To: design team
Subject: kick-off, UV-C disinfection tower

A group of provincial hospitals needs a wheeled ultraviolet (UV-C) tower to disinfect patient rooms between patients. An attendant goes with it from room to room. Expect 20 a year.

**Disinfection.** Aim for a 99.99% reduction on surfaces up to 3 m away after five minutes at each position. Floor and ceiling count as well as walls. Hospital technicians replace the lamps, so these must be an ordinary trade type.

**Power.** 330 W when lit, from 220 V, 50 Hz. The hospitals' cords need an IEC 60320 C14 inlet. Many rooms have no free socket, so it must also burn for one hour without a cord.

**Size and mass.** It must pass an 850 mm doorway however its wheels stand, and be no taller than 1,650 mm for the store. Two people lift it over sills, so 30 kg at most.

**Standing.** Worn tile floors must not make it rock. It must not tip on a 10 degree slope.

**Abuse.** No lasting bend from 200 N by a hand leaning on its top edge, 500 N by a foot on any low ledge, or 100 N on a lamp's mount when a lamp is forced in.

**People.** UV-C harms eyes and skin. The lamps may light only once the attendant is outside the closed room; the start is by phone or, where there is no network, at the tower. The lamps must go out if anyone moves in the room, and also if a safety lead breaks. Some rooms have a door contact on an M12 A-coded plug.

**Surroundings.** Rooms up to 35 °C, IP20, wiped daily with disinfectant.

**Cost.** Parts and labour under 3,000 US dollars.

**Maker.** A small sheet-metal workshop. It has no budget for press tools or moulds, and one skilled welder.

# The design

**Pushed, not driven**

An attendant walks with the tower anyway. Drive motors, reducers and navigation would use up the cost aim and add mass to save a short push. So no axis that moves the tower is powered: it rolls on bought castors, and the money goes into lamps and safety.

**Eight lamps that lean**

330 W sets the number of lamps. Standard 36 W T8 germicidal tubes with G13 caps are trade stock. Eight take 288 W; ten would take 360 W. The 1,500 mm size would make the tower about 1,800 mm tall. The 600 mm, 18 W size needs sixteen tubes and 32 holders for the same power.

A tube radiates most square to its length and least along it, so upright tubes favour the walls. I lean them round the centre as the straight lines of a hyperboloid. Their axes meet both plates on a 340 mm circle, turned 135 degrees from bottom to top. The lean is asin(340 × sin 67.5° / 1,332) = 13.6 degrees. At the waist 27 mm stays free between tube and mast. A twist of 150 degrees would add only 0.6 degrees of lean and leave 6 mm.

**One mast between two plates**

Posts outside the lamps would throw shadows from floor to ceiling. One central mast leaves every direction to several lamps. It is 50.8 x 1.2 mm stainless tube, polished, and carries the upper leads inside.

A hand on the top rail gives 200 N × 239 mm = 48 N·m. On 2,265 mm³ that is 21 MPa, and about 63 MPa, three times as much, at the edge of a gusset's hole, against 205 MPa yield.

Deck and top plate are 2 mm stainless with four spokes to a 500 mm hoop of 22 mm tube, which guards the lamp ends. Four gussets, 80 x 185 mm, brace each plate. Each has a tenon in the plate and a peg in a hole of the mast. The mast's holes are drilled in one jig, so the parts set height and twist for the one welder. Discs double the top plate where its gussets end. Eight spacers carry the deck on the base, four of them near the rail.

**A square seat for a slanted lamp**

Wedge-shaped holders or separate brackets would mean sixteen angled parts to align. Instead the laser cuts eight tabs in each plate and the brake bends them by the lean, so one straight block serves all sixteen places. The blocks are printed in black ASA, which needs no mould. Each holds a bought lampholder with 3 mm of spring travel, set at half travel.

100 N on a tab alone, 55 mm from its bend, gives about 275 MPa, which would bend it for good. A screwed post under the block's nose therefore bears the free end.

**Three castors, and what they cost**

Three castors always stand on a worn floor; four can rock. The swivels lie on a 700 mm circle. With wheels and brake pedals turned outward the tower is about 753 mm wide, which leaves some 48 mm each side in the doorway.

The price is stability. With the wheels trailing inward, the tipping edge is 175 − 24 = 151 mm from the centre. At 22 kg, a braked tower tips at 216 N × 151 / 1,476 = 22 N on the top rail. The widest tripod that the doorway passes would reach 26 N, and four castors about 48 N. I take the steady stand. Three rigid feet, bolted on between the castors with their outer edges on the swivels' circle and just clear of the floor, must raise the 22 N to 216 × 290 / 1,476 = 42 N and keep the tower upright under a step on the lower rail. How they are held is to be worked out: the whole weight on one foot, here at the full 30 kg, gives 294 N × 135 mm = 40 N·m at a long wall, which is 2 mm aluminium with no frame behind it and has fans or panel parts in its middle. The tower has no handle. Low down, the mast can be reached between the lamps, but a safe place to push is still to be settled. It must be a lift-off bar on the frame, its height worked out against tipping.

**A steel frame inside a folded shell**

The base is a triangle with its tips cut off. Long walls take the front panel, fans and ballasts; short walls take the castors, and the rear one also the key switch and door socket. The shell is 2 mm 5052 aluminium, folded, corner-welded and powder coated.

A welded steel frame under its roof carries the main load: an 8 mm hub, three 30 x 20 x 2 mm arms and 6 mm end plates. A hand leaning over a castor puts 220 N on its wheel. Just inside the arm that is 220 × 310 mm = 68 N·m on 885 mm³ of hub, or 77 MPa against 235.

A foot over a castor puts about 450 N on the wheel. A 6 mm hub alone would see 280 MPa, and the outer spacers and the folded shell would have to take a share. At 8 mm the hub is safe without them: 280 × (6 / 8)² = 158 MPa. The 5 mm bracket then sees 450 × 113.5 mm / 292 mm³ = 175 MPa. A 4 mm one would see 275 MPa.

**Cord, pack and heat**

Four twin ballasts take 4 × 24 V × 3.3 A = 317 W; the rest takes about 10 W, which makes some 330 W. The pack holds 25.2 V × 15 Ah = 378 Wh, or 1.15 hours. On the cord, an isolated 24 V supply gives 13.6 of its 16.7 A and a relay takes the pack off the rail. Charging waits until the lamps are out.

Losses in the base are about 21 W in the supply, 29 W in the ballasts and 10 W in the electronics. Two 60 mm fans at half their free flow move 28 m³/h together, so the air warms by about 7 K. It enters at the battery and the supply, and leaves behind the ballasts. A window in the tray keeps the ballasts' heat off the battery.

**Dark when anyone is there**

Two relays in series feed the ballasts, one on a latch and one on the controller. Both coils run through the door socket, and each through its own contact of the stop button.

Four motion sensors sit under the top plate, tilted 20 degrees down. Each gives 12 V only while nobody moves, so a cut lead reads as a person. A phone starts a cycle through the modem, or the key does with a delay. The board times the exposure itself.

**Leads**

Upper lamp and sensor leads lie under the top cover and drop through the mast. Lower leads are clipped under the deck and enter by two split glands. Lamp leads go in with their plugs on. Apart from the charger, which sits on a wall, the equipment hangs on one laser-cut tray, wired and tested on the bench.

**Made without tools of its own**

At 20 a year, laser, brake, rolls, saw and lathe make the metal parts, and the top cover is spun over a simple former. Lampholders, castors, panel parts, ballasts, supply and battery are catalogue items.

**Assembly and service**

The frame is welded up and bolted in with the brackets, and the panel parts follow. The wired tower is lowered on, its plugs dropping through the roof. The tray goes up from below, is plugged in, and the bottom cover closes the base. The tubes come last, each by a quarter turn.

The base opens only from below. For service the tubes and the foot on the lower side come off, and the tower lies on its rails.

**Check against the brief**

- Disinfection in five minutes at 3 m: to be tested.
- Lamps from trade stock: met.
- 220 V, C14 inlet: met. 330 W: missed, since 330 W on the 24 V rail means about 350 W at the socket; would the buyer take that?
- One hour without a cord: missed once the pack has aged. A new one lasts 1.15 hours by calculation; a 13% loss of capacity uses up the margin. A 20 Ah pack must replace it: 504 Wh, or 1.5 hours. Its fourth row of cells nearly reaches the ballasts, so a place clear of their heat is still to be laid out.
- Doorway: met, 753 mm at worst without the feet, and 350 + 350 + 73 = 773 mm from a foot to the pedal opposite.
- Height: met, 1,492 mm.
- Mass: open. The tipping sums take 22 kg, on the light side; the parts add up to about 25.4 kg, and the changes may use up the 4.6 kg that are left. To be weighed with them.
- No rocking: three castors see to it, as long as the feet stay clear; the gap under them is to be tested on worn tiles.
- 10 degree slope: about 18 degrees with the centre of mass estimated at 465 mm; to be tested. The 22 N push at the top is the weak spot.
- Abuse loads: missed. Small spots at slit ends, gusset tips and shell corners are estimated to start yielding at 134 N on the top rail, 162 N on the lower rail and 80 N on a holder. Thicker sheet or doublers must strengthen these spots; their size is to be worked out. A foot between two castors tips the tower from 216 × 151 / 88 = 370 N.
- Start by phone, or by key with a delay; dark on movement, open door or broken lead: the wiring provides for it; the controller's program is not part of this design, and each path is to be tested in a closed room. Where a room has no door contact, the bridging plug closes the loop and an open door goes unnoticed: a loose contact with an M12 plug, to be hung on the door, must come with the tower in place of the bridging plug. In larger rooms the need is missed: the motion sensors reach 5 m and overlook anyone farther off. In any room they overlook a person who keeps still. Sensors with a longer reach must replace them; which type still takes in the floor at the base is to be worked out, then tested in the largest room. Against the second danger, the program must refuse any start until the attendant confirms that the room has been searched: on the phone, or at the tower by holding the key at start for five seconds.
- 35 °C rooms: about 42 °C air at the outlet, to be tested.
- IP20: missed. The base's open slots are 4 mm wide, but the outer corner of each top plate tab stands 13.3 mm clear of the plate, which lets the 12.5 mm probe in. A skirt on the upper printed blocks must close these gaps; its shape is to be worked out.
- Daily wiping: stainless and powder coat suit most disinfectants, but chlorine pits 304: which one do the hospitals use? With chlorine, a wipe with water must follow. The top cover is bare aluminium and must be powder coated like the shell. The ageing of ASA under UV-C is to be tested on a holder block before release.
- Cost: not costed; parts and hours must be added up before release. Hand pushing, trade lamps and the absence of press tools and moulds serve it.

The model below doesn't have the feet, the push bar, the strengthened spots, the 20 Ah pack, the blocks' skirts, the coated top cover, the loose door contact or the sensors with a longer reach. All of them hold up its release, and with them the tower may weigh 30 kg at most. The controller's program holds it up too, until its refusal of a start before the search is written and tested.

design.py (build123d, millimetres) builds the pieces and their assembly, and ends with product, the parts list, where each made piece names the folder of its shop programs. Its other words: bodies: what moves as one, the first standing still; joins: how the copies of a body hold; joints: a tree, each at 0 in the pose drawn; holds_by: the pair that keeps a setting, or hand, or load; flexible: thin and springy; rolls: how it runs on the floor; cables: drawn only; order: each copy with the way it comes from, and how far; show: about six seconds of the product at work; along: threaded on before the wire is fixed; yearly: how many are made in a year; spec: the ratings, loads, sizes and flows of such a product; turn: leaves its place by turning. Part 1 of 3:

FILE: design.py
"""UV-C disinfection tower: eight germicidal tubes twisted round a mast, on a hexagonal base with three castors."""
import math

from build123d import *


# Base shell. Walls and castors are named by their turn about the mast, counted from the front.
LONG_WALLS = FRONT, REAR_RIGHT, REAR_LEFT = 0, 120, 240
SHORT_WALLS = RIGHT, REAR, LEFT = 60, 180, 300
LONG_APOTHEM, SHORT_APOTHEM = 215, 258
BASE_BOTTOM, BASE_TOP = 32, 147
SHELL_T, SHELL_BEND, CORNER_GAP, CORNER_RELIEF = 2, 2, 0.2, 3
LIP_W, LIP_SCREW_INSET, LIP_SCREW_PITCH, LIP_NOTCH = 22, 13, 130, 8
GLAND_TURNS, GLAND_R, GLAND_HOLE, GLAND_STUDS = (90, 270), 104, 22, 42  # the lower lamp leads go in by two holes that pass their plugs
GLAND_D, GLAND_H, GLAND_EAR, GLAND_WAYS, GLAND_WAY_R = 30, 14, 3, 4, 4.5
DECK_CLIP_SHARES = 0.5, 0.6, 0.65, 0.5  # how far from tab to gland each lead is clipped, clear of slits and tenons
SHELL_EARTHS, FLOOR_EARTH, EARTH_CLIP_Y = [(x, -170) for x in (105, 78, 50)], (-65, -170), -125
CLEAR = {3: 3.4, 4: 4.5, 5: 5.5, 6: 6.6, 8: 8.5}
CLINCH_HOLE, STUD_D = {3: 4.2, 4: 5.4}, 4
INSERT_D, INSERT_L, INSERT_HOLE_L = 4, 6, 7.5  # M3 heat-set inserts

# Cooling: air comes in through the bottom cover at the battery and at the power supply, and two fans blow it out behind the ballasts
VENT_W, VENT_L, INTAKE_GRID, BATTERY_INTAKE = 4, 36, (8, 40, 14, 2), (0, 118)
SCREEN_SIZE, SCREEN_RIM = (124, 92, 0.8), 7
FAN_WALLS, FAN_Z, GRILLE_D, GRILLE_PITCH, GRILLE_SLOTS = (REAR_RIGHT, REAR_LEFT), 72, 56, 6, 9
FAN_S, FAN_T, FAN_SCREWS, FAN_HOLE, FAN_BORE, FAN_HUB, FAN_STRUT, FAN_BLADES = 60, 15, (50, 50, 2, 2), 4.3, 57, 29, 2.4, 7

# Panel parts: along the wall, and above the floor
PANEL_HOLE, PANEL_NOTCH = 22.5, (3.4, 13)  # IEC 60947-5-1: 22.3 and 3.2 once coated
PANEL_Z, PANEL_PITCH = 108, 40
POWER_LAMP_X, UV_LAMP_X, BUZZER_X, STOP_X = (PANEL_PITCH * k for k in (-3, -2, -1, 0))
INLET_AT, INLET_CUT, INLET_SCREWS = (140, 59), (27.5, 20), 40  # IEC 60320 C14: seen from outside with earth up, line is on the left
INLET_T, INLET_DEPTH, INLET_TABS = 3, 24, {"L": (-7, -2), "N": (7, -2), "PE": (0, 2)}
SWITCH_AT, SWITCH_CUT, SWITCH_DEPTH, ROCKER_TILT = (-152, 105), (30.2, 22.2), 26, 8
SWITCH_TABS = {"N out": (0, -5.5), "L out": (0, 5.5), "N in": (10, -5.5), "L in": (10, 5.5)}
FUSE_AT, KEY_AT, DOOR_AT, ANTENNA_AT, SMALL_HOLE = (-152, 58), (52, 112), (66, 62), (-66, 110), 12.5
FUSE_DEPTH, ANTENNA_DEPTH, LAMP_DEPTH, LAMP_POLES = 34, 12, 42, 12
KEY_TURN, DOOR_RISE, DOOR_DEPTH, DOOR_POLES = 45, 12, 14, 5
STOP_RISE = 27
STOP_TRAVEL, STOP_DEPTH, STOP_BLOCK = 4, 47, (10, 38)

# Frame under the shell's top, which carries the mast's load out to the castor brackets
FRAME_T, HUB_T, HUB_APOTHEM, HUB_REACH = 6, 8, 68, 98
ARM_W, ARM_H, ARM_WALL, ARM_START = 30, 20, 2, 64
END_PLATE_W, END_PLATE_BOTTOM = 64, 37

# Castors and their brackets
WHEEL_D, WHEEL_W, WHEEL_GAP, HUB_D, AXLE_D = 75, 17, 20, 63, 8
CASTOR_H, CASTOR_TRAIL, CASTOR_R, STEM_D, STEM_L, STEM_WASHER = 87, 24, 350, 8, 15, 1.6
CASTOR_HEADINGS = -42, 0, -5  # the way each one trails
PEDAL_PIVOT, PEDAL_L, PEDAL_STROKE = (44, -18), 28, 18  # the brake's pedal lies between the wheels
BRACKET_W, BRACKET_T, BRACKET_BEND, BRACKET_BOTTOM = 70, 5, 5, 35
BRACKET_BOLTS = [(x, z) for z in (47, 68) for x in (-21, 21)]

# Tubes: T8 with G13 caps to IEC 60061
TUBES, TWIST, FOOT_R, TOWER_TURN = 8, 135, 170, -6
TUBE_D, TUBE_L, CAP_L, NECK_D = 26, 1198, 12, 24  # 1197 to 1199.4 between the caps' faces, to IEC 60081
PIN_D, PIN_L, PIN_ROOM, PIN_PITCH = 2.4, 7, 8, 12.7  # pins are 7.62 long at most

# Holders
BLOCK_L, BLOCK_W, BLOCK_H, BLOCK_CORNER, BLOCK_NOSE = 46, 26, 52, 4, 17  # nose: from the tube's axis to the outer end
BLOCK_BOLTS = [(16, y) for y in (-7.5, 7.5)]
SOCKET_D, SOCKET_FLOOR, SOCKET_SCREWS, SOCKET_GRIP, SOCKET_SLOT, SOCKET_PLAY = 22, 32, 15, 10, 3, 0.6
SOCKET_FREE_H, SOCKET_TRAVEL = 23.5, 3
LEAD_HOLE, TAB_HOLE, GROMMET_PLAY, LEAD_GROMMET_BORE, LEAD_GROMMET_D, LEAD_GROMMET_LIP = 5, 7, 0.2, 4.5, 9, 1.5
TAB_W, TAB_NOSE, TAB_CORNER, TAB_SKEW, TAB_SEAT, SLIT, DIE_ROOM = 26, 7.5, 5, 30, 13, 2, 15
PROP_L, PROP_FLATS = 15, 5.5  # the post under a block's nose

# Motion sensors, in hoods between the upper holders
SENSOR_R, SENSOR_TURN, SENSOR_DROP, SENSOR_BARREL, SENSOR_NUT = 192, -18, 22, 9.5, (15, 3)
SENSOR_TILT = 20  # downward, so that the 150 degree field takes in the floor at the base
HOOD_W, HOOD_L, HOOD_H, HOOD_WALL, HOOD_CHIN, HOOD_CHIN_Z, HOOD_PLAY, HOOD_LEAD = 26, 27, 42, 2, 2.8, 33, 0.4, 20
HOOD_BOLTS = [(x, 14.5) for x in (-8.5, 8.5)]

# Deck, top plate, rails and mast
PLATE_T, PLATE_BEND, PLATE_R, SPOKE_W, SPOKE_ROOT = 2, 2, 203, 116, 12
SPOKES = 45, 135, 225, 315
RAIL_D, RAIL_TUBE, RAIL_WALL = 500, 22, 1.2
MAST_D, MAST_WALL, MAST_PLAY = 50.8, 1.2, 0.4
GUSSET_W, GUSSET_H, GUSSET_LAND, GUSSET_SNIPE = 80, 185, 4, 6
TENON_L, TENON_AT, TENON_PLAY, TENON_SLIDE = 20, 65, 0.4, 2
PEG_AT, PEG_W, PEG_HOLE = 25, 3, 4
DOUBLER_D, DOUBLER_R = 64, 104
POST_R, DECK_POST = 122, 32
DECK_POST_D, DECK_POST_TURN, RIM_POST_R, RIM_POST_TURN, POST_SLOT, COVER_POST = 16, 3, 208, 8, 10, 10
FLANGE_D, FLANGE_T, FLANGE_PCD, WIRE_BORE = 100, 8, 80, 30
PILOT_D, PILOT_L, PILOT_PLAY, DOWEL_D, DOWEL_L = 36, 11, 0.4, 4, 16
CUP_D, CUP_BORE, CUP_L, FLANGE_CHAMFER = 58, 51.3, 12, 1
CUP_PIN_D, CUP_PIN_L, CUP_PIN_HOLE = 3, 6, 3.1
COVER_D, COVER_T, COVER_CORNER, COVER_GAP = 396, 1, 3, 0.5
TOP_EARTH_R, TOP_EARTH_TURN, CLIP_R, CLIP_TURN, HEAD_WIRE_Z = 70, 12.5, 42, -10, 5

# Bottom cover, and the tray that hangs under the frame with its equipment facing that cover
FLOOR_T, FLOOR_INSET, FLOOR_HOLE = 1, 0.5, 5.5
TRAY_T, TRAY_APOTHEMS, TRAY_FRONT, TRAY_TONGUE, TRAY_HOLE, EAR_T = 2, (191, 240), 150, 155, 7, 1.5
MAST_GROMMET, TRAY_GROMMET, TRAY_GROMMET_LIP = (40, 32, 48), (25, 19, 31), 2.2  # hole, bore, flange
TRAY_STUD_R = {RIGHT: (80, 228), REAR: (131, 215), LEFT: (80, 228)}
KEY_NOTCH, FUSE_NOTCH = (40, 53), (48, 45)  # wide, and deep from the wall
BALLAST_L, BALLAST_W, BALLAST_H, BALLAST_SCREWS, BALLAST_ROWS = 280, 30, 28, 265, (144, 175)
BALLAST_CASE, BALLAST_BLOCK, BALLAST_BLOCK_H, BALLAST_FEED_X, BALLAST_LAMPS_X = 250, 40, 18, 94, 113
LAMP_PLUG, FEED_PLUG, PLUG_H, PLUG_IN = (6, 9), (8, 14), 14, 6
BATTERY_SIZE, BATTERY_SCREWS, BATTERY_AT, BATTERY_WINDOW = (156, 70, 78), (104, 86, 2, 2), (0, 62), (140, 52)
BATTERY_POLES, BATTERY_ENTRY = {"-": -36, "thermistor": -31.5, "+": -27}, 14
SUPPLY_SIZE, SUPPLY_SCREWS, SUPPLY_AT, SUPPLY_FAN = (130, 86, 63), (144, 60, 2, 2), (106, -105), 58
SUPPLY_MAINS, SUPPLY_POLES = {"PE": (-19, 45), "N": (-9, 45), "L": (1, 45)}, {"-": (14, 55), "+": (14, 48)}
CHARGER_SIZE, CHARGER_SCREWS, CHARGER_AT, CHARGER_ENTRY = (80, 60, 18), (96, 0, 2, 1), (110, FAN_Z), (30, 15)  # on the left rear wall, beside a fan
MODEM_SIZE, MODEM_SCREWS, MODEM_AT, MODEM_ENTRY = (60, 44, 24), (74, 0, 2, 1), (0, 163), 18
BOARD_L, BOARD_W, BOARD_T, BOARD_HOLES, BOARD_AT, BOARD_POST = 200, 88, 1.6, (95, 78, 3, 2), (-78, -105), 10
BOARD_SOCKETS = {"battery": (-86, -27, 180, 7.2), "supply": (-86, 14, 180, 7.2), "charger": (86, 26, 0, 4.2), "thermistor": (-93, 26, 0, 2.5),  # first pin, turn, pitch
                 "panel": (12, -37, 0, 2.5), "rear": (65, 20, 0, 3), "modem": (48, 20, 0, 2.54), "fan 0": (-82, 37, 0, 2.5), "fan 1": (1, 20, 0, 2.5),
                 **{f"ballast {k}": (x, 33, 90, 3.96) for k, x in enumerate((-66, -55, -23, -12))},
                 **{f"sensor {k}": (9 + 11 * k, 37, 0, 2) for k in range(4)}}

# Wires and leads
MAINS_D, EARTH_D, BATTERY_D, SIGNAL_D, PAIR_D, SENSOR_D, LAMP_LEAD_D, CHARGER_D = 3.2, 2.4, 3.6, 1.6, 2.4, 3, 4, 5.5
SADDLE_HOLE, SADDLE_SIZES = 4.8, {"Tall saddle": (54, 17), "Wire saddle": (38, 10), "Low saddle": (14, 10)}  # from the tray to the bundle's axis, and its diameter
SADDLES = {"right lamps": ("Tall saddle", 138, -24, -90), "left lamps": ("Tall saddle", -138, -24, 90),  # kind, place on the tray, turn
           "right feeds": ("Wire saddle", 88, -24, -70), "left feeds": ("Wire saddle", -88, -24, 70),
           "inlet": ("Wire saddle", 174, -158, -50), "switch": ("Wire saddle", 214, -80, -20),
           "key": ("Wire saddle", -58, 143, 155), "rear": ("Wire saddle", -112, 48, 160),
           "board": ("Low saddle", -125, -12, 185), "battery": ("Low saddle", 31.5, -25, 180)}

# Sizes that follow
CEILING = BASE_TOP - SHELL_T
ARM_Z = CEILING - HUB_T - ARM_H / 2
ARM_L = SHORT_APOTHEM - SHELL_T - FRAME_T - ARM_START
AXLE_Z = WHEEL_D / 2 - CASTOR_H
BRACKET_REACH = CASTOR_R - SHORT_APOTHEM
RAIL_R = (RAIL_D - RAIL_TUBE) / 2
DECK_Z = BASE_TOP + DECK_POST + PLATE_T
SOCKET_H = SOCKET_FREE_H - SOCKET_TRAVEL / 2  # a tube presses both its holders in by half their travel
SPAN = TUBE_L + 2 * (TAB_SEAT + SOCKET_FLOOR + SOCKET_H)
LEAN = math.degrees(math.asin(2 * FOOT_R * math.sin(math.radians(TWIST / 2)) / SPAN))
TOP_Z = DECK_Z + SPAN * math.cos(math.radians(LEAN))
MAST_L = TOP_Z + PLATE_T - BASE_TOP - FLANGE_T
TAB_ROOT = (TAB_SEAT + PLATE_BEND * (1 - math.cos(math.radians(LEAN)))) / math.sin(math.radians(LEAN))
K_FACTOR = 0.38
TAB_BEND_L = math.radians(LEAN) * (PLATE_BEND + K_FACTOR * PLATE_T)
TAB_FLAT_X = TAB_ROOT * (1 - math.cos(math.radians(LEAN))) + PLATE_BEND * math.sin(math.radians(LEAN)) - TAB_BEND_L
TRAY_TOP = ARM_Z - ARM_H / 2
TRAY_Z = TRAY_TOP - TRAY_T

UP, DOWN = (Align.CENTER, Align.CENTER, Align.MIN), (Align.CENTER, Align.CENTER, Align.MAX)
OVER, HUNG = Rot(180, 0, 0), Rot(0, 180, 0)


def wall(turn, x=0, z=0):
    """A place on the outside of a wall: x along it, y up, z outward."""
    return Rot(0, 0, turn) * Pos(x, -(LONG_APOTHEM if turn in LONG_WALLS else SHORT_APOTHEM), z) * Rot(90, 0, 0)


def around(turn, radius, z=0):
    return Rot(0, 0, turn) * Pos(0, -radius, z)


def half_side(apothem, neighbour):
    """Half the length of a hexagon's side, from its own apothem and its neighbours'."""
    return (neighbour - apothem / 2) / math.sin(math.radians(60))


def hexagon(long, short):
    """Corners of a triangle with its tips cut off, one long side toward the front."""
    return [tuple((Rot(0, 0, turn) * Pos(side * half_side(long, short), -long)).position)[:2] for turn in LONG_WALLS for side in (-1, 1)]


def wall_half(turn, inset):
    own, other = (LONG_APOTHEM, SHORT_APOTHEM) if turn in LONG_WALLS else (SHORT_APOTHEM, LONG_APOTHEM)
    return half_side(own - inset, other - inset)


# Places that several pieces share
TOWER = Rot(0, 0, TOWER_TURN)
DECK, HEAD = TOWER * Pos(0, 0, DECK_Z), TOWER * Pos(0, 0, TOP_Z) * OVER  # on the faces that look at the tubes
FEET = [around(360 / TUBES * k, FOOT_R) * Rot(0, 0, TWIST / 2) for k in range(TUBES)]  # x is the way the tube leans
SEAT = Rot(0, LEAN, 0) * Pos(0, 0, TAB_SEAT)
SKEW = Rot(0, 0, -TAB_SKEW)
PROP_AT = ((TAB_SEAT - PROP_L) / math.tan(math.radians(LEAN)) - PROP_FLATS / 2) / math.cos(math.radians(TAB_SKEW)), 0  # where a post of that length meets the plate
GLANDS = [around(turn, GLAND_R) for turn in GLAND_TURNS]
GLAND_FIXINGS = [gland * Pos(side * GLAND_STUDS / 2, 0) for gland in GLANDS for side in (-1, 1)]
DECK_POSTS = [around(turn + off, radius) for off, radius in ((DECK_POST_TURN, POST_R), (RIM_POST_TURN, RIM_POST_R)) for turn in SPOKES]
COVER_POSTS = [around(turn + 45, POST_R) for turn in SPOKES]
HOODS = [around(turn + SENSOR_TURN, SENSOR_R) for turn in SPOKES]
HOOD_FIXINGS = [hood * Pos(*at) for hood in HOODS for at in HOOD_BOLTS]
HOOD_LEADS = [hood * Pos(0, HOOD_LEAD) for hood in HOODS]
LENS = Pos(0, 0, SENSOR_DROP) * Rot(90 - SENSOR_TILT, 0, 0)  # on a hood's face, z outward
FLANGE_BOLTS = [around(turn, FLANGE_PCD / 2) for turn in SPOKES]
DOWEL = around(180, FLANGE_PCD / 2)
CUP_PIN = around(0, CUP_D / 2, FLANGE_T + CUP_L / 2) * Rot(-90, 0, 0)  # z inward
MAST_HOLES = [*((around(turn, MAST_D / 2, z - BASE_TOP - FLANGE_T) * Rot(-90, 0, 0), PEG_HOLE) for z in (DECK_Z + PEG_AT, TOP_Z - PEG_AT) for turn in SPOKES),
              (around(0, MAST_D / 2, CUP_L / 2) * Rot(-90, 0, 0), CUP_PIN_HOLE)]
LID_EARTH = around(-TOP_EARTH_TURN, TOP_EARTH_R)
LIP_SCREWS = [around(turn, LONG_APOTHEM - LIP_SCREW_INSET) * Pos(k * LIP_SCREW_PITCH, 0) for turn in LONG_WALLS for k in (-1, 0, 1)]
TRAY_FIXINGS = [around(turn, radius) for turn, radii in TRAY_STUD_R.items() for radius in radii]
BALLASTS = [around(turn, row) * Rot(0, 0, spin) for turn, spin in ((REAR_RIGHT, 0), (REAR_LEFT, 180)) for row in BALLAST_ROWS]  # plugs to the front
EQUIPMENT_FIXINGS = [*(place * Pos(side * BALLAST_SCREWS / 2, 0) for place in BALLASTS for side in (-1, 1)),
                     *(Pos(*at) * place for at, screws in ((MODEM_AT, MODEM_SCREWS), (SUPPLY_AT, SUPPLY_SCREWS), (BATTERY_AT, BATTERY_SCREWS)) for place in GridLocations(*screws).locations)]
BOARD_FIXINGS = [Pos(*BOARD_AT) * place for place in GridLocations(*BOARD_HOLES).locations]
CHARGER_FIXINGS = [Pos(*CHARGER_AT) * place for place in GridLocations(*CHARGER_SCREWS).locations]  # on its wall
INTAKES = [Pos(*BATTERY_INTAKE), Pos(*SUPPLY_AT)]


# ---------------------------------------------------------------- base

def shell_wall(turn):
    """One wall with its bend, as if it were the front; the long ones have a lip for the bottom cover."""
    outer, face = SHELL_BEND + SHELL_T, -(LONG_APOTHEM if turn in LONG_WALLS else SHORT_APOTHEM)
    with BuildPart() as side:
        with BuildSketch(Plane.YZ):
            with Locations((face + outer, BASE_TOP - outer)):
                Circle(outer)
                Circle(SHELL_BEND, mode=Mode.SUBTRACT)
                Rectangle(outer, outer, align=(Align.MAX, Align.MIN), mode=Mode.INTERSECT)
        extrude(amount=wall_half(turn, outer) - CORNER_RELIEF / 2, both=True)
        with BuildSketch(Plane.YZ) as section:
            with Locations((face, BASE_BOTTOM)):
                Rectangle(SHELL_T, BASE_TOP - outer - BASE_BOTTOM, align=Align.MIN)
                if turn in LONG_WALLS:
                    Rectangle(LIP_W, SHELL_T, align=Align.MIN)
            if turn in LONG_WALLS:
                fillet(section.vertices().sort_by_distance((face + SHELL_T, BASE_BOTTOM + SHELL_T))[0], SHELL_BEND)
                fillet(section.vertices().sort_by_distance((face, BASE_BOTTOM))[0], outer)
        extrude(amount=wall_half(turn, SHELL_T) - CORNER_GAP, both=True)
    return side.part


def mast_holes():
    """What the mast flange needs of the shell and the hub: pilot, four bolts and a dowel."""
    with BuildSketch() as holes:
        Circle((PILOT_D + PILOT_PLAY) / 2)
        with Locations(*(TOWER * place for place in FLANGE_BOLTS)):
            Circle(CLEAR[6] / 2)
        with Locations(TOWER * DOWEL):
            Circle((DOWEL_D + PILOT_PLAY) / 2)
    return holes.sketch


def make_base_shell():
    # The six corner seams are welded and ground flush; they are drawn as folded
    outer = SHELL_BEND + SHELL_T
    corners = hexagon(LONG_APOTHEM - outer, SHORT_APOTHEM - outer)
    walls = [Rot(0, 0, turn) * shell_wall(turn) for turn in LONG_WALLS + SHORT_WALLS]
    flange_seat = mast_holes()
    with BuildPart() as shell:
        with BuildSketch(Plane.XY.offset(CEILING)):
            Polygon(*corners, align=None)
            with Locations(*corners):
                Circle(CORNER_RELIEF / 2, mode=Mode.SUBTRACT)
            add(flange_seat, mode=Mode.SUBTRACT)
            with Locations(*(TOWER * place for place in DECK_POSTS)):  # slots under the posts take up the welded tower's twist
                SlotOverall(POST_SLOT, CLEAR[5], mode=Mode.SUBTRACT)
            with Locations(*GLANDS):
                Circle(GLAND_HOLE / 2, mode=Mode.SUBTRACT)
            with Locations(*SHELL_EARTHS, *GLAND_FIXINGS):
                Circle(STUD_D / 2, mode=Mode.SUBTRACT)
        extrude(amount=SHELL_T)
        add(walls)
        with BuildSketch(Plane(wall(FRONT))):
            with Locations(*((x, PANEL_Z) for x in (POWER_LAMP_X, UV_LAMP_X, BUZZER_X, STOP_X))):
                Circle(PANEL_HOLE / 2)
            with Locations(INLET_AT):
                RectangleRounded(*INLET_CUT, 2)
                with GridLocations(INLET_SCREWS, 0, 2, 1):
                    Circle(CLEAR[3] / 2)
        with BuildSketch(Plane(wall(REAR_RIGHT))):
            with Locations(SWITCH_AT):
                Rectangle(*SWITCH_CUT, rotation=90)
            with Locations(FUSE_AT):
                Circle(SMALL_HOLE / 2)
        with BuildSketch(Plane(wall(REAR))):
            with Locations(KEY_AT):
                Circle(PANEL_HOLE / 2)
                Rectangle(*PANEL_NOTCH, align=(Align.CENTER, Align.MIN))
            with Locations(DOOR_AT, ANTENNA_AT):
                Circle(SMALL_HOLE / 2)
        with BuildSketch(Plane(wall(REAR_LEFT))):
            with Locations(*CHARGER_FIXINGS):
                Circle(STUD_D / 2)
        with BuildSketch(*(Plane(wall(turn, z=FAN_Z)) for turn in FAN_WALLS)):  # each fan's grille is its finger guard
            for place in GridLocations(GRILLE_PITCH, 0, GRILLE_SLOTS, 1).local_locations:
                with Locations(place):
                    SlotOverall(round(2 * math.sqrt((GRILLE_D / 2) ** 2 - place.position.X ** 2)), VENT_W, rotation=90)
            with GridLocations(*FAN_SCREWS):
                Circle(CLEAR[5] / 2)
        with BuildSketch(*(Plane(wall(turn)) for turn in SHORT_WALLS)):
            with Locations(*BRACKET_BOLTS):
                Circle(CLEAR[6] / 2)
        with BuildSketch(Plane.XY.offset(BASE_BOTTOM + SHELL_T)):
            with Locations(*LIP_SCREWS):
                Circle(CLINCH_HOLE[4] / 2)
            for turn, post in zip((REAR_RIGHT, REAR_LEFT), DECK_POSTS[-3:-1]):  # a driver's way to the two posts that stand over a lip
                with Locations(Pos((TOWER * post).position) * Rot(0, 0, turn) * Pos(0, LIP_W / 2)):
                    SlotCenterToCenter(LIP_W, LIP_NOTCH, rotation=90)
        extrude(amount=-SHELL_T, mode=Mode.SUBTRACT)
    return shell.part


def make_frame_hub():
    flange_seat = mast_holes()
    with BuildPart() as hub:
        with BuildSketch() as outline:
            Polygon(*hexagon(HUB_APOTHEM, HUB_REACH + FRAME_T), align=None)
            fillet(outline.vertices(), FRAME_T)
            add(flange_seat, mode=Mode.SUBTRACT)
        extrude(amount=HUB_T)
    return hub.part


def make_frame_arm():
    with BuildPart() as arm:
        with BuildSketch(Plane.YZ):
            RectangleRounded(ARM_W, ARM_H, 1.5 * ARM_WALL)
            RectangleRounded(ARM_W - 2 * ARM_WALL, ARM_H - 2 * ARM_WALL, 0.5 * ARM_WALL, mode=Mode.SUBTRACT)
        extrude(amount=ARM_L)
    return arm.part


def make_frame_end_plate():
    with BuildPart() as plate:
        with BuildSketch():
            with Locations((0, END_PLATE_BOTTOM)):
                RectangleRounded(END_PLATE_W, CEILING - SHELL_BEND - END_PLATE_BOTTOM, FRAME_T, align=(Align.CENTER, Align.MIN))
            with Locations(*BRACKET_BOLTS):
                Circle(3, mode=Mode.SUBTRACT)  # tapped M6
        extrude(amount=FRAME_T)
    return plate.part


def make_castor_bracket():
    """In the frame of its wall: y up from the floor, z outward."""
    top = CASTOR_H + BRACKET_T
    with BuildPart() as bracket:
        with BuildSketch(Plane.ZY) as section:
            Polygon((0, BRACKET_BOTTOM), (BRACKET_T, BRACKET_BOTTOM), (BRACKET_T, CASTOR_H), (BRACKET_REACH, CASTOR_H), (BRACKET_REACH, top), (0, top), align=None)
            fillet(section.vertices().sort_by_distance((BRACKET_T, CASTOR_H))[0], BRACKET_BEND)
            fillet(section.vertices().sort_by_distance((0, top))[0], BRACKET_BEND + BRACKET_T)
        extrude(amount=BRACKET_W / 2, both=True)
        fillet(bracket.edges().filter_by(Axis.Z).group_by(Axis.Y)[0], BRACKET_T)
        with Locations(Location((0, top, BRACKET_REACH), (-90, 0, 0))):
            Cylinder(BRACKET_W / 2, BRACKET_T, align=DOWN)
            Cylinder(CLEAR[STEM_D] / 2, BRACKET_T, align=DOWN, mode=Mode.SUBTRACT)
        with Locations(*BRACKET_BOLTS):
            Cylinder(CLEAR[6] / 2, BRACKET_T, align=UP, mode=Mode.SUBTRACT)
    return bracket.part


def make_bottom_cover():
    with BuildPart() as cover:
        with BuildSketch() as outline:
            Polygon(*hexagon(LONG_APOTHEM - SHELL_BEND - SHELL_T, SHORT_APOTHEM - FLOOR_INSET), align=None)
            fillet(outline.vertices(), 5)
            with Locations(*LIP_SCREWS):
                Circle(FLOOR_HOLE / 2, mode=Mode.SUBTRACT)
            with Locations(FLOOR_EARTH):
                Circle(STUD_D / 2, mode=Mode.SUBTRACT)
            with Locations(*INTAKES):
                with GridLocations(*INTAKE_GRID):
                    SlotOverall(VENT_L, VENT_W, rotation=90, mode=Mode.SUBTRACT)
        extrude(amount=FLOOR_T)
    return cover.part


def make_equipment_tray():
    with BuildPart() as tray:
        with BuildSketch() as outline:
            Polygon(*hexagon(*TRAY_APOTHEMS), align=None)
            with Locations((TRAY_TONGUE, -TRAY_FRONT)):  # room for the panel parts and the earth studs; a tongue stays to hold the inlet's wires
                Rectangle(2 * SHORT_APOTHEM, TRAY_FRONT, align=Align.MAX, mode=Mode.SUBTRACT)
            for place, (wide, deep) in ((around(REAR, SHORT_APOTHEM) * Pos(KEY_AT[0], 0), KEY_NOTCH), (around(REAR_RIGHT, LONG_APOTHEM) * Pos(FUSE_AT[0] - 15, 0), FUSE_NOTCH)):
                with Locations(place):  # the tray comes down past key switch, fuse and mains switch
                    Rectangle(wide, deep, align=(Align.CENTER, Align.MIN), mode=Mode.SUBTRACT)
            fillet(outline.vertices(), 4)
            Circle((MAST_GROMMET[0] + GROMMET_PLAY) / 2, mode=Mode.SUBTRACT)  # the tower's leads drop straight through three grommets
            with Locations(*GLANDS):
                Circle((TRAY_GROMMET[0] + GROMMET_PLAY) / 2, mode=Mode.SUBTRACT)
            with Locations(BATTERY_AT):  # keeps the ballasts' heat off the battery, which bears on its rim only
                RectangleRounded(*BATTERY_WINDOW, 10, mode=Mode.SUBTRACT)
            with Locations(*((x, y) for _, x, y, _ in SADDLES.values())):
                Circle(SADDLE_HOLE / 2, mode=Mode.SUBTRACT)
            with Locations(*TRAY_FIXINGS):
                Circle(TRAY_HOLE / 2, mode=Mode.SUBTRACT)
            with Locations(*EQUIPMENT_FIXINGS):
                Circle(CLINCH_HOLE[4] / 2, mode=Mode.SUBTRACT)
            with Locations(*BOARD_FIXINGS):
                Circle(CLINCH_HOLE[3] / 2, mode=Mode.SUBTRACT)
        extrude(amount=TRAY_T)
    return tray.part


def make_controller_board():
    with BuildPart() as board:
        with BuildSketch():
            RectangleRounded(BOARD_L, BOARD_W, 3)
            with GridLocations(*BOARD_HOLES):
                Circle(1.6, mode=Mode.SUBTRACT)
        extrude(amount=BOARD_T)
    return board.part


# ---------------------------------------------------------------- tower

def tab_outline():
    """A holder's tab about the tube's axis, x along the block; it runs on past its root."""
    with BuildSketch() as tab:
        with Locations((-TAB_NOSE, 0)):
            RectangleRounded(TAB_NOSE + 2 * TAB_ROOT, TAB_W, TAB_CORNER, align=(Align.MIN, Align.CENTER))
        Circle((TAB_HOLE + GROMMET_PLAY) / 2, mode=Mode.SUBTRACT)
        with Locations(*BLOCK_BOLTS):
            Circle(CLEAR[3] / 2, mode=Mode.SUBTRACT)
    return tab.sketch


def tab_window():
    """The opening that a tab leaves, with its two slits running a little past the bend."""
    skew = math.radians(TAB_SKEW)
    root, side = Pos(TAB_ROOT, (TAB_FLAT_X - TAB_ROOT) * math.tan(skew)), (TAB_W + SLIT) / 2 / math.cos(skew)
    with BuildSketch() as window:
        with Locations(Pos(TAB_FLAT_X, 0) * SKEW * Pos(-TAB_NOSE - SLIT, 0)):
            RectangleRounded(TAB_NOSE + 2 * TAB_ROOT, TAB_W + 2 * SLIT, TAB_CORNER + SLIT, align=(Align.MIN, Align.CENTER))
        with Locations(root):
            RectangleRounded(2 * DIE_ROOM, 2 * side + SLIT / math.cos(skew), SLIT)  # clears the brake's short die
            Rectangle(4 * TAB_ROOT, 4 * TAB_ROOT, align=(Align.MIN, Align.CENTER), mode=Mode.SUBTRACT)
        with Locations(*(root * Pos(0, k * side) * SKEW for k in (-1, 1))):
            SlotOverall(4 * SLIT, SLIT)
    return window.sketch


def raised_tab():
    """The tab bent up until it stands square to its tube."""
    outline, outer = tab_outline(), PLATE_BEND + PLATE_T
    with BuildPart() as tab:
        with BuildSketch(Plane.YZ.offset(TAB_ROOT)):
            Rectangle(4 * TAB_ROOT, PLATE_T, align=(Align.CENTER, Align.MAX))
        revolve(axis=Axis((TAB_ROOT, 0, PLATE_BEND), (0, 1, 0)), revolution_arc=LEAN)
        with Locations(Pos(TAB_ROOT, 0, PLATE_BEND) * Rot(0, LEAN, 0) * Pos(0, 0, -outer)):
            Box(2 * TAB_ROOT, 4 * TAB_ROOT, PLATE_T, align=(Align.MAX, Align.CENTER, Align.MIN))
        with BuildSketch(Plane(SEAT * SKEW)):
            add(outline)
        extrude(amount=outer, both=True, mode=Mode.INTERSECT)
    return tab.part


def spoked_outline(holes):
    """A disc with four spokes out to its rail, and a window for each tab."""
    window = tab_window()
    with BuildSketch() as outline:
        Circle(PLATE_R)
        for turn in SPOKES[:2]:
            Rectangle(RAIL_D, SPOKE_W, rotation=turn)
        Circle(RAIL_R - RAIL_TUBE / 2, mode=Mode.INTERSECT)
        fillet(outline.vertices().filter_by(lambda v: abs(math.hypot(v.X, v.Y) - PLATE_R) < 0.01), SPOKE_ROOT)
        Circle((MAST_D + MAST_PLAY) / 2, mode=Mode.SUBTRACT)
        with Locations(*(around(turn, MAST_D / 2 + TENON_AT + TENON_SLIDE / 2) for turn in SPOKES)):  # a gusset slides in these until its peg is in the mast
            Rectangle(PLATE_T + TENON_PLAY, TENON_L + TENON_SLIDE + TENON_PLAY, mode=Mode.SUBTRACT)
        with Locations(*FEET):
            add(window, mode=Mode.SUBTRACT)
        for places, d in holes:
            with Locations(*places):
                Circle(d / 2, mode=Mode.SUBTRACT)
    return outline.sketch


def spoked_plate(holes):
    """z = 0 is the face toward the tubes."""
    outline, tab = spoked_outline(holes), raised_tab()
    with BuildPart() as plate:
        extrude(outline, amount=PLATE_T, dir=(0, 0, -1))
        with Locations(*FEET):
            add(tab)
    return plate.part


DECK_HOLES = [(DECK_POSTS, CLEAR[5])]
TOP_PLATE_HOLES = [(COVER_POSTS, CLEAR[5]), (HOOD_FIXINGS, CLEAR[3]), (HOOD_LEADS, TAB_HOLE + GROMMET_PLAY)]


def make_deck():
    return spoked_plate(DECK_HOLES)


def make_top_plate():
    return spoked_plate(TOP_PLATE_HOLES)


def make_doubler():
    """Backs the top plate where a gusset ends, and is located by that gusset's tenon."""
    with BuildPart() as doubler:
        with BuildSketch():
            Circle(DOUBLER_D / 2)
            with Locations((0, DOUBLER_R - MAST_D / 2 - TENON_AT)):
                Rectangle(PLATE_T + TENON_PLAY, TENON_L + TENON_PLAY, mode=Mode.SUBTRACT)
        extrude(amount=PLATE_T)
    return doubler.part


def make_rail():
    # The hoop is drawn tight round its spokes and its butt is welded last; it is modelled without that seam
    with BuildPart() as rail:
        with BuildSketch(Plane.XZ):
            with Locations((RAIL_R, 0)):
                Circle(RAIL_TUBE / 2)
                Circle(RAIL_TUBE / 2 - RAIL_WALL, mode=Mode.SUBTRACT)
        revolve(axis=Axis.Z)
    return rail.part


def make_mast():
    """Its holes are drilled in one jig; they set the height, squareness and twist of both plates, and clock the flange."""
    with BuildPart() as mast:
        with BuildSketch():
            Circle(MAST_D / 2)
            Circle(MAST_D / 2 - MAST_WALL, mode=Mode.SUBTRACT)
        extrude(amount=MAST_L)
        for place, d in MAST_HOLES:
            with Locations(place):
                Cylinder(d / 2, 4 * MAST_WALL, mode=Mode.SUBTRACT)
    return mast.part


def make_mast_flange():
    """The mast stands in a cup, whose wall is thin enough to be welded to it."""
    with BuildPart() as flange:
        Cylinder(FLANGE_D / 2, FLANGE_T, align=UP)
        Cylinder(CUP_D / 2, FLANGE_T + CUP_L, align=UP)
        Cylinder(PILOT_D / 2, PILOT_L, align=DOWN)
        with Locations((0, 0, FLANGE_T + CUP_L)):
            CounterBoreHole(WIRE_BORE / 2, CUP_BORE / 2, CUP_L)
        rims = flange.edges().filter_by(GeomType.CIRCLE)
        levels, sizes = rims.group_by(Axis.Z), rims.group_by(SortBy.RADIUS)
        chamfer(set(levels[0] + levels[-1] + sizes[0] + sizes[-1]), FLANGE_CHAMFER)
        with Locations(*FLANGE_BOLTS):
            Hole(3)  # tapped M6
        with Locations(DOWEL):
            Hole(DOWEL_D / 2)
        with Locations(CUP_PIN):
            Cylinder(CUP_PIN_D / 2, 2 * CUP_PIN_L, mode=Mode.SUBTRACT)
    return flange.part


def make_gusset():
    """x out from the mast, y away from the plate. Its tenon stands in the plate and its peg in the mast."""
    with BuildPart() as gusset:
        with BuildSketch():
            Polygon((GUSSET_SNIPE, 0), (GUSSET_W, 0), (GUSSET_W, GUSSET_LAND), (GUSSET_LAND, GUSSET_H), (0, GUSSET_H), (0, GUSSET_SNIPE), align=None)
            with Locations((TENON_AT, 0)):
                Rectangle(TENON_L, 2 * PLATE_T, align=(Align.CENTER, Align.MAX))
            with Locations((0, PEG_AT)):
                Rectangle(MAST_WALL, PEG_W, align=(Align.MAX, Align.CENTER))
        extrude(amount=PLATE_T)
    return gusset.part


def make_top_cover():
    """A spun dish, z = 0 on the outside of its bottom."""
    with BuildPart() as cover:
        Cylinder(COVER_D / 2, COVER_T + COVER_POST - COVER_GAP, align=UP)
        fillet(cover.edges().sort_by(Axis.Z)[0], COVER_CORNER + COVER_T)
        offset(amount=-COVER_T, openings=cover.faces().sort_by(Axis.Z)[-1])
        with Locations(*COVER_POSTS):
            Hole(CLEAR[5] / 2)
        with Locations(LID_EARTH):
            Hole(STUD_D / 2)
    return cover.part


def make_holder_block():
    with BuildPart() as block:
        with BuildSketch():
            with Locations((BLOCK_L / 2 - BLOCK_NOSE, 0)):
                RectangleRounded(BLOCK_L, BLOCK_W, BLOCK_CORNER)
        extrude(amount=BLOCK_H)
        chamfer(block.edges().group_by(Axis.Z)[0] + block.edges().group_by(Axis.Z)[-1], 0.4)
        with Locations((0, 0, BLOCK_H)):
            CounterBoreHole(LEAD_HOLE / 2, (SOCKET_D + SOCKET_PLAY) / 2, BLOCK_H - SOCKET_FLOOR)
        with Locations(*BLOCK_BOLTS, PROP_AT):  # it is screwed on from behind its tab, so no well is left open to the room
            Cylinder(INSERT_D / 2, INSERT_HOLE_L, align=UP, mode=Mode.SUBTRACT)
        with PolarLocations(SOCKET_SCREWS / 2, 2, TAB_SKEW):  # the lampholder is screwed on from behind before the block goes on its tab
            with Locations(Pos(0, 0, SOCKET_FLOOR - SOCKET_GRIP) * OVER):
                Cylinder(3.4, SOCKET_FLOOR, align=UP, mode=Mode.SUBTRACT)
                CounterSinkHole(CLEAR[3] / 2, 3.4, SOCKET_GRIP, counter_sink_angle=90)
        recess = LEAD_GROMMET_D / 2 + 0.2  # for the grommet's lip, under a roof that prints without support
        Cylinder(recess, LEAD_GROMMET_LIP, align=UP, mode=Mode.SUBTRACT)
        with Locations((0, 0, LEAD_GROMMET_LIP)):
            Cone(recess, LEAD_HOLE / 2, recess - LEAD_HOLE / 2, align=UP, mode=Mode.SUBTRACT)
        with Locations(Rot(0, 0, TAB_SKEW) * Pos(0, 0, SOCKET_FLOOR + SOCKET_FREE_H - SOCKET_TRAVEL - PIN_ROOM - 0.5)):  # the pins come in through this notch, with the holder pressed right in
            Box(SOCKET_SLOT + 1, BLOCK_L, BLOCK_H, align=(Align.CENTER, Align.MAX, Align.MIN), mode=Mode.SUBTRACT)
    return block.part


def make_sensor_hood():
    """Tilts a sensor toward the floor. Its chin ends plumb under the middle of the dome: it hides the tubes, and nothing outside them. z = 0 on the top plate, y inward from the lens."""
    flats, nut_t = SENSOR_NUT
    slope = math.tan(math.radians(SENSOR_TILT))
    with BuildPart() as hood:
        with BuildSketch(Plane.YZ):
            Polygon((-SENSOR_DROP * slope, 0), (HOOD_L, 0), (HOOD_L, HOOD_H), (-HOOD_CHIN, HOOD_H), (-HOOD_CHIN, HOOD_CHIN_Z), ((HOOD_CHIN_Z - SENSOR_DROP) * slope, HOOD_CHIN_Z), align=None)
        extrude(amount=HOOD_W / 2, both=True)
        fillet(hood.edges().filter_by(Axis.Z).group_by(Axis.Y)[-1], 1)
        chamfer(hood.edges().group_by(Axis.Z)[-1], 0.4)
        for wide, below, deep in ((flats + HOOD_PLAY, 0.6 * flats, nut_t + HOOD_PLAY), (SMALL_HOLE, SMALL_HOLE / 2, SENSOR_BARREL - 1)):  # slots for the captive nut and the barrel
            with Locations(LENS * Pos(0, below, -HOOD_WALL)):
                Box(wide, HOOD_H, deep, align=(Align.CENTER, Align.MAX, Align.MAX), mode=Mode.SUBTRACT)
        with BuildSketch(Plane.YZ):  # and for the lead
            Polygon((0, 0), (HOOD_LEAD + HOOD_WALL, 0), (HOOD_LEAD + HOOD_WALL, SENSOR_DROP), (2 * HOOD_WALL, SENSOR_DROP), align=None)
        extrude(amount=LEAD_HOLE / 2, both=True, mode=Mode.SUBTRACT)
        with Locations((0, HOOD_LEAD)):
            Cylinder(LEAD_GROMMET_D / 2 + 0.2, LEAD_GROMMET_LIP + 0.5, align=UP, mode=Mode.SUBTRACT)
        with BuildSketch(Plane(LENS)):  # a hole with a pitched roof, which prints lying down
            Circle(SMALL_HOLE / 2)
            with Locations((0, -SMALL_HOLE / 2)):
                Rectangle(3, 1)
            make_hull()
        extrude(amount=-HOOD_WALL, mode=Mode.SUBTRACT)
        with Locations(*HOOD_BOLTS):
            Cylinder(INSERT_D / 2, INSERT_HOLE_L, align=UP, mode=Mode.SUBTRACT)
    return hood.part


# ---------------------------------------------------------------- bought: tubes and lampholders

def make_lampholder():
    """End-fixing G13 holder: the pins slide in along y and turn a quarter. Its sprung face is drawn as the tube presses it in."""
    with BuildPart() as holder:
        Cylinder(SOCKET_D / 2, SOCKET_H, align=UP)
        chamfer(holder.edges().filter_by(GeomType.CIRCLE), 0.5)
        with BuildSketch(Plane.XY.offset(SOCKET_H)):
            Circle((PIN_PITCH + PIN_D) / 2 + 0.1)
            Circle((PIN_PITCH - PIN_D) / 2 - 0.1, mode=Mode.SUBTRACT)
            with Locations((0, PIN_PITCH / 2)):
                Rectangle(SOCKET_SLOT, SOCKET_D, align=(Align.CENTER, Align.MAX))
        extrude(amount=-PIN_ROOM, mode=Mode.SUBTRACT)
        with GridLocations(SOCKET_SCREWS, 0, 2, 1):
            Cylinder(1.5, 8, align=UP, mode=Mode.SUBTRACT)
        Cylinder(LEAD_HOLE / 2, 4, align=UP, mode=Mode.SUBTRACT)
    return holder.part


def make_uv_lamp_glass():
    with BuildPart() as glass:
        Cylinder(TUBE_D / 2, TUBE_L - 2 * CAP_L)
        chamfer(glass.edges().filter_by(GeomType.CIRCLE), 0.4)
        Cylinder(NECK_D / 2, TUBE_L - 8)
    return glass.part


def make_uv_lamp_cap():
    with BuildPart() as cap:
        Cylinder(TUBE_D / 2 - 0.5, CAP_L, align=UP)
        fillet(cap.edges().sort_by(Axis.Z)[0], 1)
        with Locations((0, 0, CAP_L)):
            Hole(NECK_D / 2 + 0.05, CAP_L - 3)
        with GridLocations(PIN_PITCH, 0, 2, 1):
            Cylinder(PIN_D / 2, PIN_L, align=DOWN)
    return cap.part


# ---------------------------------------------------------------- bought: castors (z = 0 under the bracket, wheels trailing to +x)

AXLE = Pos(CASTOR_TRAIL, 0, AXLE_Z) * Rot(90, 0, 0)
PEDAL = Pos(PEDAL_PIVOT[0], 0, PEDAL_PIVOT[1]) * Rot(90, 0, 0)
COLLAR_H, SWIVEL_L = 4, 36


def make_castor_stem():
    with BuildPart() as stem:
        Cylinder(STEM_D / 2, STEM_L, align=UP)
        chamfer(stem.edges().sort_by(Axis.Z)[-1], 0.8)
        with BuildSketch():
            RegularPolygon(8.5, 6, major_radius=False)
        extrude(amount=-COLLAR_H)
        Cylinder(5, SWIVEL_L, align=DOWN)
    return stem.part


def make_castor_body():
    width = WHEEL_GAP - 1
    with BuildPart() as body:
        with BuildSketch(Plane.XZ):
            with Locations((CASTOR_TRAIL, AXLE_Z)):
                Circle(WHEEL_D / 2 - 3)
            with Locations((0, -COLLAR_H - 6)):
                Circle(5)
            make_hull()
        extrude(amount=width / 2, both=True)
        with Locations((0, 0, -COLLAR_H - 0.1)):
            Cylinder(width / 2 - 0.2, SWIVEL_L, align=DOWN)
            Cylinder(14, 7, align=DOWN)  # houses the swivel's ball race
        with Locations(AXLE):
            Cylinder(AXLE_D / 2, WHEEL_GAP + 2 * WHEEL_W - 8)
        with Locations(PEDAL):
            Cylinder(7, width)
            Cylinder(9, 8.4, mode=Mode.SUBTRACT)
            Cylinder(2, width)
        Cylinder(5.05, SWIVEL_L + 0.2, align=DOWN, mode=Mode.SUBTRACT)
    return body.part


def make_castor_pedal():
    """Trodden down, it locks both wheels and the swivel by pawls inside the body."""
    with BuildPart() as pedal:
        with Locations(PEDAL):
            Cylinder(6, 8)
            with Locations((0, 4)):
                Box(PEDAL_L - 2, 4, 8, align=(Align.MIN, Align.CENTER, Align.CENTER))
            with Locations((PEDAL_L, 6)):
                Box(18, 3, WHEEL_GAP - 1, align=(Align.MAX, Align.CENTER, Align.CENTER))  # tread
            Cylinder(2.05, 8, mode=Mode.SUBTRACT)
    return pedal.part


def make_castor_wheel():
    """z = 0 is its inner face."""
    with BuildPart() as wheel:
        Cylinder(HUB_D / 2, WHEEL_W + 0.5, align=UP)
        fillet(wheel.edges().sort_by(Axis.Z)[-1], 0.5)
        Cylinder(AXLE_D / 2 + 0.05, WHEEL_W - 3.8, align=UP, mode=Mode.SUBTRACT)
    return wheel.part


def make_castor_tyre():
    with BuildPart() as tyre:
        Cylinder(WHEEL_D / 2, WHEEL_W, align=UP)
        fillet(tyre.edges().filter_by(GeomType.CIRCLE), 3.5)
        Hole(HUB_D / 2)
    return tyre.part


# ---------------------------------------------------------------- bought: panel parts (z = 0 on the panel's outside)

def make_signal_lamp_body():
    with BuildPart() as body:
        Cylinder(14.5, 3, align=UP)
        Cylinder(11, LAMP_DEPTH, align=DOWN)
        with Locations((0, 0, -LAMP_DEPTH)):
            with GridLocations(LAMP_POLES + 4, 0, 2, 1):  # a bay for each terminal
                Box(14, 13, 9, align=UP, mode=Mode.SUBTRACT)
        with Locations((0, 0, 9 - LAMP_DEPTH)):
            with GridLocations(LAMP_POLES, 0, 2, 1):
                Cylinder(3, 4, align=DOWN)
    return body.part

def make_signal_lamp_lens():
    with BuildPart() as lens:
        with Locations((0, 0, 3)):
            Cylinder(13.5, 8, align=UP)
        fillet(lens.edges().group_by(Axis.Z)[-1], 3)
    return lens.part


def make_buzzer_body():
    barrel = make_signal_lamp_body()
    with BuildPart() as buzzer:
        add(barrel)
        Cylinder(14, 11, align=UP)
        fillet(buzzer.edges().group_by(Axis.Z)[-1], 2)
        with Locations((0, 0, 11)):
            Hole(2, 5)
    return buzzer.part


def make_panel_ring():
    with BuildPart() as ring:
        Cylinder(14.5, 5, align=DOWN)
        with PolarLocations(15, 12):
            Cylinder(1.5, 5, align=DOWN, mode=Mode.SUBTRACT)
        Hole(11)
    return ring.part


def make_stop_button_body():
    with BuildPart() as body:
        Cylinder(14.75, 8, align=UP)
        fillet(body.edges().group_by(Axis.Z)[-1], 1.2)
        Cylinder(11, 13, align=DOWN)
        with Locations((0, 0, 8)):
            Hole(9.1, 8 + STOP_TRAVEL)
        with Locations((0, 0, -13)):  # keys the contact carrier
            Box(22, 4, 3, mode=Mode.SUBTRACT)
    return body.part


def make_stop_button_head():
    with BuildPart() as head:
        with Locations((0, 0, STOP_RISE)):
            Cylinder(19, STOP_RISE - 8 - STOP_TRAVEL, align=DOWN)
            fillet(head.edges().group_by(Axis.Z)[-1], 7)
            fillet(head.edges().group_by(Axis.Z)[0], 1.5)
            Cylinder(9, STOP_RISE - 1, align=DOWN)
    return head.part


def make_key_switch_body():
    bezel = make_stop_button_body()
    with BuildPart() as body:
        add(bezel)
        with Locations((0, 10)):  # its lug stands in the hole's notch
            Box(PANEL_NOTCH[0] - 0.4, 2.7, 0.8 * SHELL_T, align=(Align.CENTER, Align.MIN, Align.MAX))
    return body.part


def make_key_switch_lock():
    with BuildPart() as lock:
        with Locations((0, 0, 9)):
            Cylinder(9, 9 + STOP_TRAVEL, align=DOWN)
        chamfer(lock.edges().sort_by(Axis.Z)[-1], 0.6)
        with BuildSketch(Plane.YZ):  # the key
            Rectangle(8, 20, align=(Align.CENTER, Align.MIN))
            with Locations((0, 26)):
                RectangleRounded(24, 20, 7)
            with Locations((0, 31)):
                Circle(2.5, mode=Mode.SUBTRACT)
        extrude(amount=1, both=True)
    return lock.part


def make_contact_blocks():
    with BuildPart() as contacts:
        with Locations((0, 0, -13)):
            Box(29.5, 29.5, 6, align=DOWN)
        fillet(contacts.edges().filter_by(Axis.Z), 2)
        with Locations((0, 0, -13)):
            Box(21, 4, 3)
        with Locations((0, 0, -STOP_DEPTH)):
            with GridLocations(STOP_BLOCK[0], 0, 2, 1):
                Box(STOP_BLOCK[0] - 0.3, STOP_BLOCK[1], STOP_DEPTH - 19, align=UP)
            with GridLocations(STOP_BLOCK[0], STOP_BLOCK[1] - 10, 2, 2):
                Cylinder(3, 2, align=UP, mode=Mode.SUBTRACT)
        with Locations((0, 0, 8 - STOP_DEPTH)):
            with GridLocations(*STOP_BLOCK, 2, 2):
                Box(4.5, 8, 4.5, mode=Mode.SUBTRACT)
    return contacts.part


def make_mains_inlet():
    with BuildPart() as inlet:
        with BuildSketch():
            RectangleRounded(31, 24, 2)
            with GridLocations(INLET_SCREWS, 0, 2, 1):
                Circle(5)
            make_hull()
        extrude(amount=INLET_T)
        with BuildSketch():
            RectangleRounded(INLET_CUT[0] - 0.4, INLET_CUT[1] - 0.4, 2.3)
        extrude(amount=-16)
        with BuildSketch(Plane.XY.offset(INLET_T)):
            Polygon((-12.3, -8.3), (12.3, -8.3), (12.3, 3.3), (7.3, 8.3), (-7.3, 8.3), (-12.3, 3.3), align=None)
        extrude(amount=-16.5, mode=Mode.SUBTRACT)
        with Locations(*((x, y, -14) for x, y in INLET_TABS.values())):
            Box(2, 4, 15.5, align=UP)
            Box(0.8, 4.8, INLET_DEPTH - 14, align=DOWN)
        with Locations((0, 0, INLET_T)):
            with GridLocations(INLET_SCREWS, 0, 2, 1):
                CounterSinkHole(CLEAR[3] / 2, 3.4, counter_sink_angle=90)
    return inlet.part


ROCKER_PIVOT = 1.1


def make_mains_switch_housing():
    length, width = SWITCH_CUT
    with BuildPart() as housing:
        Box(32, 25, 2 * ROCKER_PIVOT, align=UP)
        fillet(housing.edges().filter_by(Axis.Z), 1)
        Box(length - 0.3, width - 0.3, 17, align=DOWN)
        with BuildSketch(Plane.XZ):  # snap wedges
            Polygon((length / 2 - 0.2, -SHELL_T), (length / 2 + 0.5, -SHELL_T - 0.4), (length / 2 - 0.2, -11), align=None)
            mirror(about=Plane.YZ)
        extrude(amount=5, both=True)
        with Locations((0, 0, -6)):
            Box(length - 2.3, width - 1.7, 10, align=UP, mode=Mode.SUBTRACT)
        with Locations(Location((0, 0, ROCKER_PIVOT), (90, 0, 0))):
            Cylinder(0.65, width - 0.8, mode=Mode.SUBTRACT)
        with Locations(*((x, y, -17) for x, y in SWITCH_TABS.values())):
            Box(0.8, 6.3, SWITCH_DEPTH - 17, align=DOWN)
    return housing.part


def make_mains_switch_rocker():
    r = SWITCH_CUT[0] / 2 - 1.3
    tip = 1.4 + r * math.tan(math.radians(ROCKER_TILT))
    with BuildPart() as rocker:
        with BuildSketch(Plane.XZ):
            Circle(r)
            Polygon((0, 1.4), (-r, tip), (-r, -2), (r, -2), (r, tip), align=None, mode=Mode.INTERSECT)
        extrude(amount=SWITCH_CUT[1] / 2 - 1, both=True)
        Cylinder(0.6, SWITCH_CUT[1] - 0.9, rotation=(90, 0, 0))
    return rocker.part


def make_fuse_holder():
    with BuildPart() as holder:
        Cylinder(8, 3, align=UP)
        Cylinder(6.5, 10, align=UP)
        with Locations((0, 0, 10)):
            Box(1.2, 13, 3, mode=Mode.SUBTRACT)  # coin slot of the fuse cap
        Cylinder(6, FUSE_DEPTH - 7, align=DOWN)
        with GridLocations(0, 7, 1, 2):
            Box(4.8, 0.8, FUSE_DEPTH, align=DOWN)
    return holder.part


def make_antenna():
    with BuildPart() as puck:
        Cylinder(23, 15, align=UP)
        fillet(puck.edges().sort_by(Axis.Z)[-1], 7)
        Cylinder(6, ANTENNA_DEPTH, align=DOWN)
    return puck.part


def make_door_socket():
    """M12 x 1, A-coded, to IEC 61076-2-101."""
    with BuildPart() as socket:
        Cylinder(8, DOOR_RISE, align=UP)
        Cylinder(6, DOOR_DEPTH - 4, align=DOWN)
        with Locations((0, 0, DOOR_RISE)):
            Hole(6, 8)
        with GridLocations(DOOR_POLES, 0, 2, 1):
            Cylinder(0.8, DOOR_DEPTH, align=DOWN)
    return socket.part


def make_door_plug():
    """Closes the door loop where no door contact is plugged in."""
    with BuildPart() as plug:
        Cylinder(7.5, 12, align=UP)
        fillet(plug.edges().sort_by(Axis.Z)[-1], 2)
        Cylinder(6, 7, align=DOWN)
    return plug.part


def make_motion_sensor():
    with BuildPart() as sensor:
        Cylinder(5.5, 8, align=UP)
        fillet(sensor.edges().sort_by(Axis.Z)[-1], 5)
        Cylinder(8, 2, align=UP)
        Cylinder(6, SENSOR_BARREL, align=DOWN)
    return sensor.part


def make_panel_nut():
    with BuildPart() as nut:
        with BuildSketch():
            RegularPolygon(SENSOR_NUT[0] / 2, 6, major_radius=False, rotation=30)
            Circle(6, mode=Mode.SUBTRACT)
        extrude(amount=-SENSOR_NUT[1])
    return nut.part


def grommet(hole, bore, flange, lip, sheet):
    with BuildPart() as ring:
        with Locations((0, 0, lip / 2), (0, 0, -sheet - lip / 2)):
            Cylinder(flange / 2, lip)
        fillet(ring.edges().filter_by(GeomType.CIRCLE), 0.4 * lip)
        Cylinder(hole / 2, sheet, align=DOWN)
        Hole(bore / 2)
    return ring.part


def make_cable_gland():
    """Two halves that are snapped shut round four leads which have their plugs on; they are drawn as one."""
    with BuildPart() as gland:
        with BuildSketch():
            Circle(GLAND_D / 2)
            with GridLocations(GLAND_STUDS, 0, 2, 1):
                Circle(6)
            make_hull()
        extrude(amount=GLAND_EAR)
        Cylinder(GLAND_D / 2 - 0.5, GLAND_H, align=UP)
        fillet(gland.edges().sort_by(Axis.Z)[-1], 2)
        with GridLocations(GLAND_STUDS, 0, 2, 1):
            Hole(CLEAR[4] / 2)
        with PolarLocations(GLAND_WAY_R, GLAND_WAYS):
            Hole(LAMP_LEAD_D / 2)
    return gland.part


def saddle(high, bundle):
    """Its barbs snap through the tray, and its ring opens to take a bundle that runs along y."""
    with BuildPart() as clip:
        with BuildSketch(Plane.XZ):
            Rectangle(4, high, align=(Align.CENTER, Align.MIN))
            with Locations((0, high)):
                Circle(bundle / 2 + 1.3)
                Circle(bundle / 2, mode=Mode.SUBTRACT)
                Rectangle(0.6, bundle, align=(Align.CENTER, Align.MIN), mode=Mode.SUBTRACT)
        extrude(amount=2.5, both=True)
        Cylinder(5, 1.5, align=UP)
        Cylinder(SADDLE_HOLE / 2 - 0.1, TRAY_T, align=DOWN)
        with Locations((0, 0, -TRAY_T)):
            Cone(1.5, SADDLE_HOLE / 2 + 0.5, 4, align=DOWN)
        Box(1.6, 2 * SADDLE_HOLE, TRAY_T + 4, align=DOWN, mode=Mode.SUBTRACT)
    return clip.part


def make_fan_frame():
    """z = 0 is the outlet face; the lead leaves at -y."""
    with BuildPart() as frame:
        with BuildSketch():
            RectangleRounded(FAN_S, FAN_S, 4)
            Circle(FAN_BORE / 2, mode=Mode.SUBTRACT)
            with GridLocations(*FAN_SCREWS):
                Circle(FAN_HOLE / 2, mode=Mode.SUBTRACT)
        extrude(amount=FAN_T)
        with BuildSketch():
            Circle(FAN_HUB / 2)
            with PolarLocations(FAN_S / 4, 3, -90):
                Rectangle(FAN_BORE / 2, 4)
        extrude(amount=FAN_STRUT)
    return frame.part


def make_fan_rotor():
    """Its blades are drawn flat."""
    low, high = FAN_STRUT + 0.4, FAN_T - 0.5
    with BuildPart() as rotor:
        with Locations((0, 0, (low + high) / 2)):
            with PolarLocations((FAN_HUB + FAN_BORE) / 4 - 2, FAN_BLADES):
                Box((FAN_BORE - FAN_HUB) / 2 + 1, 14, 1, rotation=(45, 0, 0))
            Cylinder(FAN_HUB / 2, high - low)
    return rotor.part


def make_dust_screen():
    """Its rim and bar; the mesh between them isn't drawn."""
    length, width, thickness = SCREEN_SIZE
    with BuildPart() as screen:
        with BuildSketch():
            RectangleRounded(length, width, 4)
            Rectangle(length - 2 * SCREEN_RIM, width - 2 * SCREEN_RIM, mode=Mode.SUBTRACT)
            Rectangle(length, 3)
        extrude(amount=thickness)
    return screen.part


def make_tube_plug():
    """Keeps the leads that leave the mast off an arm's cut end."""
    head, depth = 4, 13
    with BuildPart() as plug:
        with BuildSketch():
            RectangleRounded(ARM_W, ARM_H, 1.5 * ARM_WALL)
        extrude(amount=head)
        fillet(plug.edges().group_by(Axis.Z)[-1], 1.6)
        with BuildSketch():
            RectangleRounded(ARM_W - 3 * ARM_WALL, ARM_H - 3 * ARM_WALL, 0.5)
            Rectangle(ARM_W - 4.5 * ARM_WALL, ARM_H - 4.5 * ARM_WALL, mode=Mode.SUBTRACT)
        extrude(amount=-depth)
        with BuildSketch(*(Plane.XY.offset(-3 * k) for k in range(1, 5))):  # ribs
            RectangleRounded(ARM_W - 2 * ARM_WALL, ARM_H - 2 * ARM_WALL, 0.5 * ARM_WALL)
            Rectangle(ARM_W - 4.5 * ARM_WALL, ARM_H - 4.5 * ARM_WALL, mode=Mode.SUBTRACT)
        extrude(amount=0.9)
    return plug.part


def make_mast_bush():
    """Guards the leads from the mast's cut end."""
    bore = MAST_D - 2 * MAST_WALL
    with BuildPart() as bush:
        Cylinder(MAST_D / 2 - 0.4, 1.5, align=UP)
        Cylinder(bore / 2 - 1, 12, align=DOWN)
        with Locations(*((0, 0, -3 * k) for k in range(1, 4))):  # ribs
            Cylinder(bore / 2, 0.9)
        Hole(bore / 2 - 3)
        fillet(bush.edges().group_by(Axis.Z)[-1].sort_by(SortBy.RADIUS)[0], 2)
    return bush.part


def make_lead_clip():
    """Holds a lead off its sheet, and bears the weight of one that hangs down the mast; the lead runs along y."""
    with BuildPart() as clip:
        with BuildSketch(Plane.XZ):
            Rectangle(3, HEAD_WIRE_Z, align=(Align.CENTER, Align.MIN))
            with Locations((0, HEAD_WIRE_Z)):
                Circle(LAMP_LEAD_D / 2 + 1.2)
                Circle(LAMP_LEAD_D / 2, mode=Mode.SUBTRACT)
                Rectangle(LAMP_LEAD_D - 1, LAMP_LEAD_D, align=(Align.CENTER, Align.MIN), mode=Mode.SUBTRACT)
        extrude(amount=4, both=True)
        Box(14, 14, 1.5, align=UP)
    return clip.part
